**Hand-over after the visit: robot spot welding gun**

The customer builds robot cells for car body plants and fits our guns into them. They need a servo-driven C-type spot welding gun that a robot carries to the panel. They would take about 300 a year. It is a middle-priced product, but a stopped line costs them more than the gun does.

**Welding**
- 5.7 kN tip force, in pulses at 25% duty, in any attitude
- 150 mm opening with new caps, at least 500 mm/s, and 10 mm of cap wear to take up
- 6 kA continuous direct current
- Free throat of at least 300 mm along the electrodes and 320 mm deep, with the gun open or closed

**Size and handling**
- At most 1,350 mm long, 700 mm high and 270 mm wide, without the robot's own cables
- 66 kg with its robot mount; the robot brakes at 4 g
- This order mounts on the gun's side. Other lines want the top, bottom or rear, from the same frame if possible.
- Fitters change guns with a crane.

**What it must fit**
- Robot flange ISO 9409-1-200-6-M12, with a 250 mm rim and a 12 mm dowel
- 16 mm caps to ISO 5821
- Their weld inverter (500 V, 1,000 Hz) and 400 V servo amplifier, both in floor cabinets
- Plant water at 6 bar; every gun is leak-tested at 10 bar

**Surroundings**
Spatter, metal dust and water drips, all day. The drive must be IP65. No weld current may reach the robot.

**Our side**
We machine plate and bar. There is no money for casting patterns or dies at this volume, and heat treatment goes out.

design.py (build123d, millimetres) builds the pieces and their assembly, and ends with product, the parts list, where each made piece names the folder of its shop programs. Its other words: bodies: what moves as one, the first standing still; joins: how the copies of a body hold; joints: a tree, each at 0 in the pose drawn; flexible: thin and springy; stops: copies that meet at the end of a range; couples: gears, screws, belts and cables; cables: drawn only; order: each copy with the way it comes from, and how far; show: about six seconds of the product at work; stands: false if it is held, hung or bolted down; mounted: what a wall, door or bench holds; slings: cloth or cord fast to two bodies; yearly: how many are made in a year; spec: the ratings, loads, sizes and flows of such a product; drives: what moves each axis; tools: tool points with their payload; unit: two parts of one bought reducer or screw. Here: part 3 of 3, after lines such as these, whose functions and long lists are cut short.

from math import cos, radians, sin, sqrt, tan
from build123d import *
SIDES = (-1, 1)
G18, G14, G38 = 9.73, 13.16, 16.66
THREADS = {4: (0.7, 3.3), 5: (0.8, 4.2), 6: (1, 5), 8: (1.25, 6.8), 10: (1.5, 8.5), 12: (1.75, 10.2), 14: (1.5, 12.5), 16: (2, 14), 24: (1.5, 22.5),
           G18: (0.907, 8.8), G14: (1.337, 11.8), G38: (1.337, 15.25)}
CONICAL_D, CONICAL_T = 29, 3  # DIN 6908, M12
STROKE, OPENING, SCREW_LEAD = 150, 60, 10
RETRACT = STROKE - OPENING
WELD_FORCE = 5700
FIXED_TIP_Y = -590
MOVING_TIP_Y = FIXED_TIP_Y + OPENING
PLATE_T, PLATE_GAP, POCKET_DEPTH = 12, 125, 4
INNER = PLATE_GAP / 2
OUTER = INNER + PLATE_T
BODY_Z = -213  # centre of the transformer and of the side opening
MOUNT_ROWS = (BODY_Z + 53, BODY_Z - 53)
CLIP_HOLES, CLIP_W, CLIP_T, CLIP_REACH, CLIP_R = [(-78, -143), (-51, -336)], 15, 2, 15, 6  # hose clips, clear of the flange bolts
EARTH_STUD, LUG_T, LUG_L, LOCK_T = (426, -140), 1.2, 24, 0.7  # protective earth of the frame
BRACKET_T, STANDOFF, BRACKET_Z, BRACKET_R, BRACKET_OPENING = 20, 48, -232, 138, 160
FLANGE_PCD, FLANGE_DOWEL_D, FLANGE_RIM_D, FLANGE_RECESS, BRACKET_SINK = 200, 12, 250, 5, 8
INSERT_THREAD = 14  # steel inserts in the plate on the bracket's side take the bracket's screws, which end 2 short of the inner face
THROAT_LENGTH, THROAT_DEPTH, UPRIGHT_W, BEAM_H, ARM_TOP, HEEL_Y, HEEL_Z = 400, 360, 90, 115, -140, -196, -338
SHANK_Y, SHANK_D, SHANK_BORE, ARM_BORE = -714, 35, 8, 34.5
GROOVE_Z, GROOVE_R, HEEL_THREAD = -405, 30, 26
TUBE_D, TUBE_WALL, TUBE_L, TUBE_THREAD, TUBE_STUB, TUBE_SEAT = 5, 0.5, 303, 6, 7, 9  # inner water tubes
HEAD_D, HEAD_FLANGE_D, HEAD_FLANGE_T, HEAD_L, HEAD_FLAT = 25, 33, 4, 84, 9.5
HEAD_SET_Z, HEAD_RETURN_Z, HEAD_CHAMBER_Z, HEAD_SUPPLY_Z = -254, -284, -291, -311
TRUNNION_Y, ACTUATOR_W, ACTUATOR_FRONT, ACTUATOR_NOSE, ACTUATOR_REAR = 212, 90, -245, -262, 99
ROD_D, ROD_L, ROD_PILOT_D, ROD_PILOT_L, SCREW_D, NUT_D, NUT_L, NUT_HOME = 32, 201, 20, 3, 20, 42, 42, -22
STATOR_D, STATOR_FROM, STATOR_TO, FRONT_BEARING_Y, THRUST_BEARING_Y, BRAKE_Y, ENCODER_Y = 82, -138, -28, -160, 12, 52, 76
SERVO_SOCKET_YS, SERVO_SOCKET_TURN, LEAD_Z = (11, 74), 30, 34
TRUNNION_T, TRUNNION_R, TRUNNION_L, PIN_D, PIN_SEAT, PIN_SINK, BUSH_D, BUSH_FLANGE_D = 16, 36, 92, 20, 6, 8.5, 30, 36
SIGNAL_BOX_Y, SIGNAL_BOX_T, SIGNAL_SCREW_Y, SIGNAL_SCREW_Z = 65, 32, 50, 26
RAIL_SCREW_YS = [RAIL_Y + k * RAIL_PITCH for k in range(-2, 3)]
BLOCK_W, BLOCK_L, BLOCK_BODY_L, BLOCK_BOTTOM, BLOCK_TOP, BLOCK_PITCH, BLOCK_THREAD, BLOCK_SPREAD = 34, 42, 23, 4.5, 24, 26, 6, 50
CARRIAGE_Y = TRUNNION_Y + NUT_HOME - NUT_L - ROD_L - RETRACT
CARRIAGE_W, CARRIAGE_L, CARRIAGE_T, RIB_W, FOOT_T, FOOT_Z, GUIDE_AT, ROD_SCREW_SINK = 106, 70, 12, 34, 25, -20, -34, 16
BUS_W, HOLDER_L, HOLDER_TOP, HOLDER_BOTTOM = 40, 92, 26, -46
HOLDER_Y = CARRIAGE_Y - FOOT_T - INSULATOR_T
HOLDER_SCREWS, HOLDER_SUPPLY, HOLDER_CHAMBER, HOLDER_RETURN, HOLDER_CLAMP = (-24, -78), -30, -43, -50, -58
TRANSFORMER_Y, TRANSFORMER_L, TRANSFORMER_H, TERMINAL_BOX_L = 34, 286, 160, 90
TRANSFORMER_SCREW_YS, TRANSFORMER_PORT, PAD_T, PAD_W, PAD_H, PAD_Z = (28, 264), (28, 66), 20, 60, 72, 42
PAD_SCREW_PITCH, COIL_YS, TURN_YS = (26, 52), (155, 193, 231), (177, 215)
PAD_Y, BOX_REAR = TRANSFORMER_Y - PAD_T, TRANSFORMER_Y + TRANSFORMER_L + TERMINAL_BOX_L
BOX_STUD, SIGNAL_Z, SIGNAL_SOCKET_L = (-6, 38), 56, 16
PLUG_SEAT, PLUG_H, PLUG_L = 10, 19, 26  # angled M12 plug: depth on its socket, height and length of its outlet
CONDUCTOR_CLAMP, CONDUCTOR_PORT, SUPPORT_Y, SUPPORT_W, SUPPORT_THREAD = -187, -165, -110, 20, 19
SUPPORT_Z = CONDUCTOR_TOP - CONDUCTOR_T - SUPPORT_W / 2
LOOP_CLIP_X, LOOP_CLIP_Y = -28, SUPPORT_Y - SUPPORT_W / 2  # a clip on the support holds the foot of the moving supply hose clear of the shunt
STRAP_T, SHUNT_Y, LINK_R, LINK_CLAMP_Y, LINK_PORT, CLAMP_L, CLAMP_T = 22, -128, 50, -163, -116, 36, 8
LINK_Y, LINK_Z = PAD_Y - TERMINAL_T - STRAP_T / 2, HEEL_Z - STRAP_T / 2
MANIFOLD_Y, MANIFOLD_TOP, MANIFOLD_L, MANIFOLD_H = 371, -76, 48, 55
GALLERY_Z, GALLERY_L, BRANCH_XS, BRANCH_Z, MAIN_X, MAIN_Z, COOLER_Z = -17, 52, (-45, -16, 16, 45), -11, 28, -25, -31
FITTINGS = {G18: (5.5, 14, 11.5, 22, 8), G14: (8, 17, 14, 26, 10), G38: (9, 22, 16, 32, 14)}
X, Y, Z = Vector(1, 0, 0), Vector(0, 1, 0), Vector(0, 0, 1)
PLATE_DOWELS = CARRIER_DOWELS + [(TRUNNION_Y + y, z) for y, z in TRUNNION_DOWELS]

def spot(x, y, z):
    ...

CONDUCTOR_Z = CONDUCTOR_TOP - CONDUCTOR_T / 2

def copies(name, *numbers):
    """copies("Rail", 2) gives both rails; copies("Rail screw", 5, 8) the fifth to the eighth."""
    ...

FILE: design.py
def made(name, material, finish, **more):
    return {name: {"folder": name.lower().replace(" ", "_"), "material": material, "finish": finish, **more}}


def thread(d, start, way, length, male=False, pitch=None):
    return {"male": male, "d": d, "pitch": pitch or THREADS[d][0], "from": list(start), "to": list(Vector(start) + way * length)}


def fitting(name, d, finish, grams):
    return {"bought": name, "material": "brass", "finish": finish, "grams": grams, "threads": [thread(d, (0, 0, 0), -Z, FITTINGS[d][0], male=True)]}


def unit(name, parts):
    return {part: {"bought": name, "material": material, "finish": finish, "grams": grams} for part, (material, finish, grams) in parts.items()}


def put(names, way=None, travel=0, **more):
    return {"put": names, **({"from": list(way), "travel": travel} if way else {}), **more}


def from_sides(name, count, travel, first=1, last=None):
    """Steps that bring copies first to last of each side's count in from the left and from the right."""
    return [put(copies(name, k * count + first, k * count + (last or count)), s * X, travel) for k, s in enumerate(SIDES)]


def plate_fixings(kind, count, first, last):
    return from_sides(f"{kind} washer", count, 10, first, last) + from_sides(f"{kind} screw", count, 90 if kind == "Retainer" else 40, first, last)


def cable(d, finish, *points):
    """Points are (x, y, z), with a direction at the ends and with "slide" where they travel with the electrode."""
    places = [Vector(p[:3]) for p in points]
    through = []
    for k, p in enumerate(points):
        way = next((v for v in p[3:] if isinstance(v, Vector)), None) or places[min(k + 1, len(places) - 1)] - places[max(k - 1, 0)]
        through.append(["slide" if "slide" in p[3:] else "frame", spot(*p[:3]), list(way.normalized())])
    return {"d": d, "finish": finish, "through": through}


def inner_lead(d, finish, y, z, *points):
    """A lead inside a unit whose origin lies at y, z."""
    return cable(d, finish, *[(p[0], p[1] + y, p[2] + z, *p[3:]) for p in points])


ALUMINIUM, STRONG_ALUMINIUM = "aluminium 6061-T6", "aluminium 7075-T6"
LAMINATE = "phenolic laminate"
ELECTRODE_COPPER = "copper CuCr1Zr"  # drawn and aged, yield 360 MPa; cut and screwed, never heated
SHANK_COPPER = "copper CuCr1Zr"
TARNISHED = "bronze"
EPOXY_GREEN, GREEN_HOSE, RED_HOSE = "#2fa089 plastic", "#5fa04e rubber", "#a3304a rubber"

ACTUATOR = unit("roller screw servo actuator 400 V 12 A peak, 6300 N, lead 10, stroke 165, IP65, with 24 V brake and absolute encoder", {
    "Actuator head": ("aluminium", "dark grey paint", 1250), "Actuator tube": ("aluminium", "dark grey paint", 1150),
    "Actuator nose": ("aluminium", "dark grey paint", 470), "Actuator cover": ("aluminium", "dark grey paint", 90),
    "Servo socket": ("zinc", "nickel", 70), "Stator": ("steel", "copper", 2420), "Rotor": ("steel", "steel", 1050),
    "Roller screw": ("steel", "steel", 700), "Roller nut": ("steel", "steel", 290), "Thrust rod": ("steel", "blackened steel", 740),
    "Rod bush": ("bronze", "bronze", 55), "Rod seal": ("rubber NBR", "black rubber", 4), "Bumper": ("rubber NBR", "black rubber", 2),
    "Thrust bearing inner": ("steel", "steel", 110), "Thrust bearing outer": ("steel", "steel", 110),
    "Shaft nut": ("steel", "blackened steel", 25), "Bearing ring nut": ("steel", "blackened steel", 75),
    "Rotor bearing inner": ("steel", "steel", 25), "Rotor bearing outer": ("steel", "steel", 25),
    "Brake": ("steel", "zinc steel", 400), "Brake disc": ("steel", "dark grey paint", 70),
    "Encoder": ("aluminium", "aluminium", 45), "Encoder disc": ("glass", "clear", 5), "Encoder board": ("FR4", "green plastic", 8)})
ACTUATOR["Actuator head"]["threads"] = (
    [thread(8, s * (ACTUATOR_W / 2 - PIN_SEAT) * X, -s * X, 13) for s in SIDES]
    + [thread(5, (ACTUATOR_W / 2, SIGNAL_SCREW_Y, s * SIGNAL_SCREW_Z), -X, 10) for s in SIDES])
ACTUATOR["Thrust rod"]["threads"] = [thread(12, (0, -ROD_L - ROD_PILOT_L + 0.5, 0), Y, 27.5)]

TRANSFORMER = unit("MFDC welding transformer with rectifier 500 V 1000 Hz 85 kVA, water cooled, with thermal switches, current coil and earthing resistor", {
    "Transformer case": ("aluminium", "#7fa3bd paint", 4300), "Core": ("steel", "steel", 4300), "Primary coil": ("copper", "#8a3b1c paint", 900),
    "Secondary": ("copper", "copper", 4000), "Rectifier block": ("copper", "copper", 1500), "Diode": ("copper", "nickel", 140),
    "Rectifier hose": ("rubber EPDM", "black rubber", 4), "Current coil": ("PBT", "black plastic", 15), "Thermal switch": ("PBT", "black plastic", 3),
    "Terminal box": ("aluminium", "grey paint", 620), "Weld socket": ("PA6", "black plastic", 220), "Signal socket": ("brass", "nickel", 15)})
TRANSFORMER["Transformer case"]["threads"] = (
    [thread(10, (s * INNER, y, z - BODY_Z), -s * X, 19) for s in SIDES for y in TRANSFORMER_SCREW_YS for z in MOUNT_ROWS]
    + [thread(G14, (s * TRANSFORMER_PORT[0], TRANSFORMER_PORT[1], TRANSFORMER_H / 2), -Z, 11) for s in SIDES])
TRANSFORMER["Signal socket"]["threads"] = [thread(12, (0, 0, SIGNAL_SOCKET_L), -Z, PLUG_SEAT, male=True, pitch=1)]
for part, s in (("Secondary", -1), ("Rectifier block", 1)):
    TRANSFORMER[part]["threads"] = [thread(8, (a * PAD_SCREW_PITCH[0] / 2, -PAD_T, s * PAD_Z + b * PAD_SCREW_PITCH[1] / 2), Y, PAD_T - 1)
                                    for a in SIDES for b in SIDES]

GUIDE = unit("profile rail guide size 15, 260 long, with two short blocks of 9.4 kN static and metal scrapers",
             {"Rail": ("steel", "steel", 325), "Guide block": ("steel", "steel", 90)})
GUIDE["Guide block"]["threads"] = [thread(4, (a * BLOCK_PITCH / 2, 0, BLOCK_TOP), -Z, BLOCK_THREAD) for a in SIDES]

SCREWS = {"Frame screw": "ISO4762 M10x30", "Plate screw": "ISO4762 M8x25", "Bracket screw": "ISO4762 M10x70", "Retainer screw": "ISO4762 M10x80",
          "Wedge screw": "ISO4762 M8x40", "Trunnion screw": "ISO4762 M8x25", "Box screw": "ISO4762 M5x40", "Carrier screw": "ISO4762 M6x20",
          "Rail screw": "ISO4762 M4x16", "Carriage screw": "ISO4762 M4x16", "Rod screw": "ISO4762 M12x30", "Holder screw": "ISO4762 M8x45",
          "Conductor screw": "ISO4762 M8x35", "Support screw": "ISO4762 M8x35", "Terminal screw": "ISO4762 M8x25", "Manifold screw": "ISO4762 M6x25",
          "End screw": "ISO4762 M8x30", "Set screw": "ISO4026 M5x12"}
BRIGHT_PARTS = {"Shield screw": "ISO7380 M4x10", "Guard screw": "ISO7380 M4x10", "Earth screw": "ISO4762 M6x12", "Clip screw": "ISO4762 M6x12", "Loop clip screw": "ISO4762 M6x20",
                "Frame washer": "ISO7089 M10", "Retainer washer": "ISO7089 M10", "Plate washer": "ISO7089 M8", "Support washer": "ISO7089 M8",
                "End washer": "ISO7089 M8", "Plate dowel": "ISO2338 8x20", "Root dowel": "ISO2338 10x95", "Shank pin": "ISO2338 8x50",
                "O-ring": "ORING 12x2", "Barrel seal": "ORING 16x2"}

ROTOR_PARTS = ["Rotor-1", "Roller screw-1", "Bumper-2", "Thrust bearing inner-1", "Shaft nut-1", "Rotor bearing inner-1", "Brake disc-1", "Encoder disc-1"]
ACTUATOR_PARTS = ["Actuator head-1", "Actuator tube-1", "Actuator nose-1", "Actuator cover-1", *copies("Servo socket", 2), "Stator-1", "Rod bush-1",
                  "Rod seal-1", "Bumper-1", "Thrust bearing outer-1", "Bearing ring nut-1", "Rotor bearing outer-1", "Brake-1", "Encoder-1",
                  "Encoder board-1", "Roller nut-1", "Thrust rod-1", *ROTOR_PARTS]
TRANSFORMER_PARTS = ["Transformer case-1", "Core-1", *copies("Primary coil", 3), "Secondary-1", "Rectifier block-1", *copies("Diode", 2), "Rectifier hose-1",
                     "Current coil-1", *copies("Thermal switch", 2), "Terminal box-1", "Weld socket-1", "Signal socket-1"]
BRACKET_FEET = ["Bracket block-1", *copies("Bracket post", 2), *copies("Locating post", 2)]

# Ends of the hoses
HOSE, BIG_HOSE = FITTINGS[G18][4], FITTINGS[G14][4]
ELBOW_H, ELBOW_L = FITTINGS[G18][2:4]
BRANCH_Y, BRANCH_LEVEL = MANIFOLD_Y - MANIFOLD_L / 2 - ELBOW_L, MANIFOLD_TOP + BRANCH_Z
ELBOW_X, GROOVE_X = BUS_W / 2 + ELBOW_H, HEAD_FLAT + ELBOW_H
BOX_INLET = (ACTUATOR_W / 2 + SIGNAL_BOX_T / 2, TRUNNION_Y + SIGNAL_BOX_Y + 39)


def through_clips(face):
    """Round the side opening, through both clips on a plate's face."""
    x, ((y0, z0), (y1, z1)) = face + CLIP_R, CLIP_HOLES
    return [(x, -56, -104, -Y), (x, y0 - CLIP_REACH, z0 + CLIP_W / 2, -Z), (x, y0 - CLIP_REACH, z0 - CLIP_W, -Z), (x, -76, BRACKET_Z),
            (x, y1 - CLIP_REACH, z1 + CLIP_W, -Z), (x, y1 - CLIP_REACH, z1 - CLIP_W, -Z)]


def through_loop_clip():
    """Under the conductor's support and up through its clip; only the length above the clip follows the stroke."""
    x, y = LOOP_CLIP_X - CLIP_REACH, LOOP_CLIP_Y - CLIP_R
    return [(x, -46, -196), (x, -92, -232, -Y), (x, y, SUPPORT_Z - SUPPORT_W / 2, Z), (x, y, SUPPORT_Z + CLIP_W / 2, Z)]


def along_arm(s, port_z):
    """From the arm's heel along its groove to an elbow on the water head."""
    x, corner = s * GROOVE_X, GROOVE_R * (1 - cos(radians(45)))
    return [(x, HEEL_Y - 5, GROOVE_Z, -Y), (x, SHANK_Y + GROOVE_R, GROOVE_Z, -Y), (x, SHANK_Y + corner, GROOVE_Z + corner),
            (x, SHANK_Y, GROOVE_Z + GROOVE_R, Z), (x, SHANK_Y, port_z - ELBOW_L, Z)]


product = {
    "name": "Servo C-type spot welding gun",
    "yearly": 300,
    "pieces": {
        **made("Side plate", ALUMINIUM, "aluminium"), **made("Spacer bar", ALUMINIUM, "aluminium"), **made("Lifting bar", ALUMINIUM, "aluminium"),
        **made("Robot bracket", STRONG_ALUMINIUM, "aluminium"), **made("Bracket block", ALUMINIUM, "aluminium"), **made("Bracket post", ALUMINIUM, "aluminium"),
        **made("Locating post", "alloy steel 42CrMo4", "blackened steel"),
        **made("Fixed arm", ALUMINIUM, "nickel"), **made("Root block", ALUMINIUM, "aluminium"), **made("Retainer", ALUMINIUM, "black anodised"),
        **made("Inner insulator", LAMINATE, EPOXY_GREEN), **made("Outer insulator", LAMINATE, EPOXY_GREEN), **made("Arm boss", LAMINATE, EPOXY_GREEN),
        **made("Screw sleeve", LAMINATE, EPOXY_GREEN), **made("Bent shank", SHANK_COPPER, TARNISHED), **made("Water head", "brass C360", "brass"),
        **made("Wedge", "brass C360", "brass"), **made("Wedge nut", "brass C360", "brass"),
        **made("Trunnion bracket", ALUMINIUM, "black anodised"), **made("Trunnion bush", "phosphor bronze", "bronze"),
        **made("Trunnion pin", "alloy steel 42CrMo4", "steel"),
        **made("Left carrier", ALUMINIUM, "aluminium"), **made("Right carrier", ALUMINIUM, "aluminium"), **made("Shield", "PC", "clear"), **made("Guard", LAMINATE, EPOXY_GREEN),
        **made("Carriage", STRONG_ALUMINIUM, "aluminium"), **made("Thrust disc", LAMINATE, EPOXY_GREEN), **made("Holder pad", LAMINATE, EPOXY_GREEN),
        **made("Holder sleeve", LAMINATE, EPOXY_GREEN), **made("Holder", ELECTRODE_COPPER, TARNISHED), **made("Barrel", ELECTRODE_COPPER, TARNISHED),
        **made("Straight shank", ELECTRODE_COPPER, TARNISHED),
        **made("Conductor", "copper", "copper"), **made("Terminal", "copper", "copper"), **made("Rigid link", "copper", "copper"),
        **made("Clamp plate", "stainless steel 304", "stainless steel"), **made("Conductor support", LAMINATE, EPOXY_GREEN),
        **made("Pole barrier", LAMINATE, EPOXY_GREEN), **made("Manifold", ALUMINIUM, "aluminium"),
        **ACTUATOR, **TRANSFORMER, **GUIDE,
        **{name: {"bought": size, "finish": "blackened steel"} for name, size in SCREWS.items()},
        **{name: {"bought": size} for name, size in BRIGHT_PARTS.items()},
        "Shunt": {"bought": "laminated copper foil shunt 40 x 22, 800 mm2, 340 long, with silvered ends and a spatter liner", "material": "copper", "finish": "copper",
                  "inside": "black rubber", "grams": 2350, "flexible": True},
        "Cap": {"bought": "electrode cap ISO 5821 16 x 23, CuCr1Zr", "material": "copper", "finish": TARNISHED, "grams": 25},

        **{name: {"bought": "PTFE water tube 5 x 0.5 with brass M6 end", "material": "PTFE", "finish": "white plastic", "grams": 7, "flexible": True,
                  "threads": [thread(TUBE_THREAD, (0, 0, z), -Z, TUBE_STUB, male=True)]} for name, z in (("Bent tube", HEAD_CHAMBER_Z), ("Inner tube", 0))},
        "Eye bolt": {"bought": "eye bolt DIN 580 M16", "material": "steel", "finish": "zinc steel", "grams": 280,
                     "threads": [thread(16, (0, 0, 0), -Z, 27, male=True)]},
        "Thread insert": {"bought": "key-locking steel thread insert M10 in M14 x 1.5, 12 long", "material": "steel", "finish": "zinc steel", "grams": 7,
                          "threads": [thread(INSERT_THREAD, (0, 0, 0), -Z, PLATE_T, male=True), thread(10, (0, 0, 0), -Z, PLATE_T)]},
        "Holder washer": {"bought": "large washer ISO 7093 M8", "material": "steel", "finish": "zinc steel", "grams": 6},
        "Rail cap": {"bought": "brass cap for the M4 holes of a profile rail", "material": "brass", "finish": "brass", "grams": 0.4},
        "Earth lug": {"bought": "ring terminal DIN 46234 M6, 16 mm2", "material": "copper", "finish": "nickel", "grams": 5},
        "Lock washer": {"bought": "toothed lock washer DIN 6797 A M6", "material": "steel", "finish": "zinc steel", "grams": 0.3},
        "Signal box": {"bought": "sensor distribution box 24 V, IP67, M12 inputs, M23 output", "material": "PBT", "finish": "grey plastic", "grams": 200},
        "Sensor plug": {"bought": "angled M12 plug, A-coded, moulded to its lead", "material": "TPU", "finish": "black plastic", "grams": 15,
                        "threads": [thread(12, (0, 0, 0), Z, PLUG_SEAT, pitch=1)]},
        "Hose clip": {"bought": "rubber-lined pipe clip DIN 3016-1 8 x 15", "material": "steel", "finish": "zinc steel", "grams": 8},
        **{name: {"bought": f"hexagon bolt with captive conical washer DIN 6900-5 M12 x {length}", "material": "steel", "finish": "zinc steel", "grams": grams,
                  "threads": [thread(12, (0, 0, 0), -Z, length - CONICAL_T, male=True)]} for name, length, grams in (("Clamp bolt", 50, 68), ("Heel bolt", 55, 72))},
        "Arm elbow": fitting("push-in banjo elbow G1/8 x 8 with hexagon socket and sealing ring", G18, "brass", 25),
        "Link elbow": fitting("push-in swivel elbow G1/8 x 8 with sealing ring and spatter cover", G18, "black plastic", 25),
        "Holder elbow": fitting("push-in swivel elbow G1/8 x 8 with sealing ring and spatter cover", G18, "black plastic", 25),
        "Conductor elbow": fitting("push-in swivel elbow G1/8 x 8 with sealing ring and spatter cover", G18, "black plastic", 25),
        "Transformer elbow": fitting("push-in swivel elbow G1/4 x 10 with sealing ring and spatter cover", G14, "black plastic", 40),
        "Branch fitting": fitting("push-in fitting G1/8 x 8 with sealing ring", G18, "brass", 18),
        "Transformer fitting": fitting("push-in fitting G1/4 x 10 with sealing ring", G14, "brass", 30),
        "Main fitting": fitting("push-in fitting G3/8 x 14 with sealing ring", G38, "brass", 55),
        "Gallery plug": fitting("screw plug G1/4 with sealing ring", G14, "brass", 12),
    },
    "bodies": {
        "frame": ["Side plate-1"],
        "slide": ["Roller nut-1", "Thrust rod-1", "Carriage-1", *copies("Guide block", 4), *copies("Carriage screw", 8), "Rod screw-1", "Thrust disc-1",
                  "Holder pad-1", *copies("Holder sleeve", 2), *copies("Holder washer", 2), *copies("Holder screw", 2), "Holder-1", "Barrel-1",
                  "Barrel seal-1", "Straight shank-1", "Inner tube-1", "Cap-2", *copies("Holder elbow", 2), "Clamp plate-3", "Clamp bolt-3"],
        "rotor": ROTOR_PARTS,
    },
    "joins": [
        # The shield's screws have a polyamide patch and go in dry, so that nothing crazes it
        # Every other screw is torqued with medium thread locker, and the plate dowels are set in retaining compound
        # Self-holding 1:10 tapers, which the weld force seats and a twist frees
        ["Straight shank-1", "Barrel-1", "press"], ["Cap-2", "Straight shank-1", "press"], ["Cap-1", "Bent shank-1", "press"],
        # One screw draws each pair of wedges against the shank, and they press it to the back of its bore
        *[[wedge, "Bent shank-1", "clamp"] for wedge in copies("Wedge", 2) + copies("Wedge nut", 2)],
        *[[f"Trunnion bush-{k}", f"Trunnion bracket-{k}", "press"] for k in (1, 2)],  # their flanges lie between bracket and actuator
        # The dowels are a light drive fit, m6 in H7; the insulators shut in those of the root
        *[[dowel, "Fixed arm-1", "press"] for dowel in (*copies("Root dowel", 2), "Shank pin-1")],
        *[[dowel, f"Side plate-{k // len(PLATE_DOWELS) + 1}", "press"] for k, dowel in enumerate(copies("Plate dowel", 2 * len(PLATE_DOWELS)))],
        *[[cap, f"Rail-{k // len(RAIL_SCREW_YS) + 1}", "press"] for k, cap in enumerate(copies("Rail cap", 2 * len(RAIL_SCREW_YS)))],
        *[[foot, "Robot bracket-1", "press"] for foot in BRACKET_FEET],
    ],
    "joints": [
        {"name": "stroke", "type": "slide", "on": "frame", "moves": "slide", "at": spot(0, CARRIAGE_Y + GUIDE_AT, 0), "axis": [0, -1, 0], "range": [-RETRACT, OPENING]},
        {"name": "motor", "type": "hinge", "on": "frame", "moves": "rotor", "at": spot(0, TRUNNION_Y, 0), "axis": [0, 1, 0]},
    ],
    "couples": [{"follows": "motor", "drive": "stroke", "ratio": 360 / SCREW_LEAD, "between": ["Roller screw-1", "Roller nut-1"], "unit": True}],
    # The range ends where new caps meet; the actuator, the rails and the shunt allow OVERTRAVEL more
    "stops": [{"joint": "stroke", "at": OPENING, "between": ["Cap-2", "Cap-1"]}, {"joint": "stroke", "at": -RETRACT, "between": ["Roller nut-1", "Bumper-2"]}],
    "slings": [["Shunt-1", "frame", "slide"]],  # a strap of copper foils that rolls, and never comes taut
    # The actuator is sold for 6300 N at 25% duty (12.5 N m at 80% through a 10 mm lead), which is 3150 N without pause; 3500 rpm give 584 mm/s.
    "drives": [{"joint": "stroke", "by": ["Stator-1", "Rotor-1"], "rated": 3150, "peak": 6300, "speed": 584, "brake": True}],
    "tools": [{"on": "Cap-2", "at": spot(0, MOVING_TIP_Y, 0), "payload_kg": 0}],
    # Supply rails; the inverter, the servo amplifier, the two-channel stop and the water flow switch stand in floor cabinets:
    #   weld power, inverter behind its breaker and fault current monitor, 500 V 1000 Hz 170 A: weld socket, 35 mm2 leads to the primary coils
    #   protective earth, the weld socket's middle pole: 35 mm2 to the terminal box's stud, 16 mm2 on to the frame
    #   secondary, rectifier, 9 V up to 15 kA: upper pad, conductor, shunt, holder, barrel, shank, cap, the sheets, cap, bent shank, arm, link, lower pad
    #   motor, servo amplifier, 400 V 12 A peak: front M23 socket, 4 x 1.5 mm2 to the stator
    #   brake, the amplifier's brake output, 24 V 0.5 A: front M23 socket, 2 x 0.5 mm2
    #   encoder and motor thermistor, the amplifier's feedback input, 5 V 0.2 A: rear M23 socket
    #   thermal switches and current coil, weld controller's inputs, 24 V 0.1 A: M12 plug, signal box
    #   The stop takes away servo torque and weld enable, and the brake closes; lost flow or too much heat blocks firing.
    "cables": [
        # The first eight are water hoses
        # Water to the fixed electrode, on through the link, and back
        cable(HOSE, GREEN_HOSE, (BRANCH_XS[3], BRANCH_Y, BRANCH_LEVEL, -Y), (45, 190, -94, -Y), (68, 112, -104), (83, 40, -116), *through_clips(OUTER),
              (90, -82, -416), (66, -128, -438), (30, -170, -412), *along_arm(1, HEAD_SUPPLY_Z)),
        cable(HOSE, RED_HOSE, (ELBOW_X, LINK_PORT, LINK_Z - ELBOW_L, -Z), (27, -121, -406), (6, -143, -421), (-15, -172, -411), *along_arm(-1, HEAD_RETURN_Z)),
        cable(HOSE, RED_HOSE, (BRANCH_XS[0], BRANCH_Y, BRANCH_LEVEL, -Y), (-52, 70, -104), *through_clips(-INNER), (-56, -66, -371, -Z), (-44, -91, -399, X - 2 * Y),
              (-ELBOW_X, LINK_PORT, LINK_Z - ELBOW_L, Z)),
        # Water to the moving electrode, on through the conductor, and back
        cable(HOSE, GREEN_HOSE, (BRANCH_XS[2], BRANCH_Y, BRANCH_LEVEL, -Y), (12, 170, -72), (-20, 60, -66), (-38, 6, -100), *through_loop_clip(),
              (-39, -93, -64, Z), (-ELBOW_X, HOLDER_Y + HOLDER_SUPPLY + ELBOW_L, 0, -Y, "slide")),
        cable(HOSE, RED_HOSE, (ELBOW_X, HOLDER_Y + HOLDER_RETURN + ELBOW_L, 0, Y, "slide"), (42, -66, -88, -Z), (ELBOW_X, CONDUCTOR_PORT + ELBOW_L, CONDUCTOR_Z, -Y)),
        cable(HOSE, RED_HOSE, (-ELBOW_X, CONDUCTOR_PORT + ELBOW_L, CONDUCTOR_Z, Y), (-30, -60, -164), (-27, 0, -122), (-14, 90, -98), (-14, 200, -90, Y),
              (BRANCH_XS[1], BRANCH_Y, BRANCH_LEVEL, Y)),
        # Water through the transformer
        *[cable(BIG_HOSE, colour, (s * MAIN_X, MANIFOLD_Y - MANIFOLD_L / 2 - FITTINGS[G14][3], MANIFOLD_TOP + COOLER_Z, -Y),
                (s * TRANSFORMER_PORT[0], TRANSFORMER_Y + TRANSFORMER_PORT[1] + FITTINGS[G14][3], BODY_Z + TRANSFORMER_H / 2 + FITTINGS[G14][2], -Y))
          for s, colour in zip(SIDES, (RED_HOSE, GREEN_HOSE))],
        # Sensor cable to the signal box
        cable(5, "black rubber", (0, BOX_REAR + SIGNAL_SOCKET_L - PLUG_SEAT + PLUG_H, BODY_Z + SIGNAL_Z + PLUG_L, Z), (4, 434, -100), (40, 404, -58), (*BOX_INLET, -16, -Y)),
        # Protective earth, from the terminal box to the frame
        cable(6, "#9bb82e rubber", (BOX_STUD[0], BOX_REAR + 10, BODY_Z + BOX_STUD[1] - 4, -Z), (-14, 421, -198), (-32, 422, -205, -X), (-51, 424, -197),
              (4 - INNER, EARTH_STUD[0], -179, Z), (4 - INNER, EARTH_STUD[0], EARTH_STUD[1] - LUG_L, Z)),
        # Inside the actuator: motor, brake, encoder, thermistor
        inner_lead(4, "orange rubber", TRUNNION_Y, 0, (0, 15, 75, -Z), (0, 15, 48, -Z), (0, 2, LEAD_Z + 1, -Y), (0, STATOR_TO + 11, LEAD_Z + 1, -Y)),
        inner_lead(2, "black rubber", TRUNNION_Y, 0, (4, 10, 75, -Z), (4, 10, 44, -Z), (4, 22, LEAD_Z - 2, Y), (4, 42, LEAD_Z - 2, Y), (4, BRAKE_Y, 27, Y)),
        inner_lead(3, "grey rubber", TRUNNION_Y, 0, (0, 76, 75, -Z), (0, 76, 46, -Z), (0, 86, 32), (0, 92, 18, -Z)),
        inner_lead(1.5, "white rubber", TRUNNION_Y, 0, (-4, 72, 75, -Z), (-4, 72, 45, -Z), (-4, 64, LEAD_Z + 3, -Y), (-4.5, STATOR_TO + 11, LEAD_Z + 2, -Y)),
        # Inside the transformer: primary, earth, thermal switches, current coil
        *[inner_lead(10, "black rubber", TRANSFORMER_Y, BODY_Z, (s * 30, 371, -30, -Y), (s * 38, 290, -15, -Y), (s * 38, COIL_YS[2] + 21, -15, -Y)) for s in SIDES],
        inner_lead(8, "#9bb82e rubber", TRANSFORMER_Y, BODY_Z, (0, 371, -30, -Y), (0, 334, -30, -Y), (0, 306, -59, -Z)),
        inner_lead(2, "white rubber", TRANSFORMER_Y, BODY_Z, (0, 371, SIGNAL_Z, -Y), (-40, 310, 32), (-54, 280, 20, -Y), (-54, COIL_YS[2] + 16, 4)),
        inner_lead(2, "white rubber", TRANSFORMER_Y, BODY_Z, (0, 371, SIGNAL_Z, -Y), (-40, 310, 35), (-53, 275, 31, -Y), (-53, 150, 31, -Y), (-30, 122, 36), (0, 97, 43, -Y)),
        inner_lead(2, "grey rubber", TRANSFORMER_Y, BODY_Z, (0, 371, SIGNAL_Z, -Y), (44, 312, 32), (53, 280, 30, -Y), (53, 45, 30, -Y), (36, 18, 30, -X), (18, 18, 30, -X)),
    ],
    "order": [
        put(TRANSFORMER_PARTS),
        put(["Conductor-1"], -Y, 30), put(copies("Conductor screw", 4), -Y, 45), put(["Terminal-1"], -Y, 30), put(copies("Terminal screw", 4), -Y, 45),
        put(copies("Transformer elbow", 2), Z, 20), *from_sides("Conductor elbow", 1, 20),
        {"group": "support", "steps": [put(["Conductor support-1"]), put(["Hose clip-5"], -Y, 10), put(["Loop clip screw-1"], -Y, 30)]},
        put(["Pole barrier-1"], -Z, 10), put(["@support"], -Z, 20), put(["Support washer-1"], -Z, 10), put(["Support screw-1"], -Z, 45),
        put(["Rigid link-1"], -Y, 30), put(["Clamp plate-1"], -Y, 20), put(["Clamp bolt-1"], -Y, 55), *from_sides("Link elbow", 1, 20),
        put(["Shunt-1"], Z, 30), put(["Clamp plate-2"], path=[[0, 0, 10], [0, -60, 0]]), put(["Clamp bolt-2"], Z, 50),
        # Bosses and sleeves hold the insulators on the root. The arm is lowered onto the link, and the plates close on it from both sides.
        {"group": "arm", "steps": [
            put(["Fixed arm-1"]), put(copies("Root dowel", 2), X, 80), *from_sides("Root block", 1, 35), *from_sides("Inner insulator", 1, 10),
            *from_sides("Arm boss", 1, 40), *from_sides("Screw sleeve", 4, 35)]},
        put(["@arm"], path=[[0, 0, 1.5], [0, -140, 0]]), put(["Clamp plate-4"], -Z, 20), put(["Heel bolt-1"], -Z, 60),
        {"group": "left plate", "steps": [
            put(["Side plate-1"]), put(["Earth lug-1"], X, 10), put(["Lock washer-1"], X, 10), put(["Earth screw-1"], X, 20),
            put(copies("Hose clip", 2), X, 10), put(copies("Clip screw", 2), X, 20)]},
        put(["@left plate"], -X, 60), put([*copies("Spacer bar", 2), "Lifting bar-1"], X, 30),
        {"group": "manifold", "steps": [
            put(["Manifold-1"]), *from_sides("Gallery plug", 1, 15), put(copies("Branch fitting", 4), -Y, 15), put(copies("Transformer fitting", 2), -Y, 15),
            put(copies("Main fitting", 2), Y, 15)]},
        put(["@manifold"], X, 40),
        {"group": "right plate", "steps": [put(["Side plate-2"]), put(copies("Thread insert", 4), X, 15)]},
        put(["@right plate"], X, 60), *from_sides("Outer insulator", 1, 20), *from_sides("Retainer", 1, 20), *plate_fixings("Retainer", 4, 1, 4),
        *plate_fixings("Frame", 7, 1, 7), *plate_fixings("End", 1, 1, 1), *from_sides("Manifold screw", 2, 35),
        *[step for k, hand in enumerate(("Left", "Right")) for step in (
            {"group": f"{hand} guide", "steps": [
                put([f"{hand} carrier-1"]), put([f"Rail-{k + 1}"], Z, 60), put(copies("Rail screw", 5 * k + 1, 5 * k + 5), Z, 60),
                put(copies("Rail cap", 5 * k + 1, 5 * k + 5), Z, 10), put([f"Guide block-{2 * k + 1}"], -Y, 180), put([f"Guide block-{2 * k + 2}"], -Y, 130)]},
            put([f"@{hand} guide"], -Y, 270))],
        *from_sides("Plate dowel", 4, 30, 1, 2), *plate_fixings("Plate", 6, 1, 2), *from_sides("Carrier screw", 2, 30),
        {"group": "actuator", "steps": [
            put(ACTUATOR_PARTS),
            *[step for k, s in enumerate(SIDES, 1) for step in (
                {"group": f"trunnion {k}", "steps": [put([f"Trunnion bracket-{k}"]), put([f"Trunnion bush-{k}"], -s * X, 25)]}, put([f"@trunnion {k}"], s * X, 20))],
            *from_sides("Trunnion pin", 1, 30), *from_sides("Trunnion screw", 1, 40), put(["Signal box-1"], X, 20), put(copies("Box screw", 2), X, 50)]},
        put(["@actuator"], Y, 620), *from_sides("Plate dowel", 4, 30, 3, 4), *plate_fixings("Plate", 6, 3, 6),
        # The carriage finds its place on the rod's pilot before the screws of the blocks, which have play, are tightened
        put(["Carriage-1"], path=[[0, -5, 0], [0, 0, 120]]), put(["Rod screw-1"], -Y, 50), put(copies("Carriage screw", 8), Z, 30), put(["Thrust disc-1"], -Y, 110),
        {"group": "holder", "steps": [
            put(["Barrel-1"]), put(["Barrel seal-1"], Y, 10), put(["Holder-1"], Y, 40), put(["Inner tube-1"], -Y, 240), put(["Straight shank-1"], -Y, 130), put(["Cap-2"], -Y, 20),
            *from_sides("Holder elbow", 1, 15), put(["Holder pad-1"], Z, 10)]},
        put(["@holder"], -Y, 150), put(copies("Holder sleeve", 2), Z, 45), put(copies("Holder washer", 2), Z, 10), put(copies("Holder screw", 2), Z, 65),
        put(["Clamp plate-3"], -Z, 20), put(["Clamp bolt-3"], -Z, 50),
        {"group": "water head", "steps": [put(["Water head-1"]), put(["O-ring-1"], Z, 10)]},
        put(["@water head"], Z, 195), *from_sides("Arm elbow", 1, 30), put(["Shank pin-1"], X, 55), put(["Bent shank-1"], Z, 110),
        put(["Bent tube-1"], in_place="threaded"),  # screwed into the head while straight, it follows the bend as the shank comes down
        put(["Cap-1"], Y, 20), put(copies("Wedge nut", 2), -X, 30), put(copies("Wedge", 2), X, 30), put(copies("Wedge screw", 2), X, 55),
        put(["Set screw-1"], X, 25),  # the water head floats until the shank has centred it
        put(copies("Hose clip", 3, 4), X, 10), put(copies("Clip screw", 3, 4), X, 20), put(["Sensor plug-1"], Y, 15),
        put(copies("Guard", 2), -Y, 20), put(copies("Guard screw", 4), -Y, 20),
        put(["Shield-1"], Z, 20), put(copies("Shield screw", 6), Z, 20), put(["Eye bolt-1"], Z, 35),
        {"group": "bracket", "steps": [put(["Robot bracket-1"]), put(BRACKET_FEET, -X, 20)]},
        put(["@bracket"], X, 30), put(copies("Bracket screw", 4), X, 80),
    ],
    "show": [
        {"move": {"stroke": -RETRACT}, "seconds": 1}, {"move": {"stroke": OPENING}, "seconds": 1.2}, {"move": {"stroke": OPENING}, "seconds": 0.6},
        {"move": {"stroke": OPENING - 20}, "seconds": 0.4}, {"move": {"stroke": OPENING}, "seconds": 0.4}, {"move": {"stroke": OPENING}, "seconds": 0.6},
        {"move": {"stroke": -RETRACT}, "seconds": 1.2}, {"move": {"stroke": 0}, "seconds": 0.8}],
    "stands": False,
    "mounted": ["Robot bracket-1"],
    "spec": {
        "grams": 66000,
        "loads": [{"on": "Cap-1", "newtons": WELD_FORCE, "way": [0, -1, 0], "at": spot(0, FIXED_TIP_Y, 0)},
                  {"on": "Transformer case-1", "newtons": 2900, "way": [0, 0, -1]},  # the whole gun at 4 g
                  *[{"in": part, "bar": 10} for part in ("Manifold-1", "Holder-1", "Water head-1")]],
        "flows": [{"of": "water", "bar": 6, "in": spot(*inlet), "out": spot(*outlet)} for inlet, outlet in (
            [(s * GROOVE_X, SHANK_Y, z - ELBOW_L + 2) for s, z in ((1, HEAD_SUPPLY_Z), (-1, HEAD_RETURN_Z))],
            [(s * ELBOW_X, HOLDER_Y + y + ELBOW_L - 2, 0) for s, y in zip(SIDES, (HOLDER_SUPPLY, HOLDER_RETURN))])],
        "work": [{"drive": "stroke", "by": "motor", "out": "stroke", "travel": STROKE, "newtons": WELD_FORCE, "rated": 6300}],  # the rating at 25% duty
        "mates": [["Robot bracket-1", f"PCD {FLANGE_PCD}"]],
    },
}
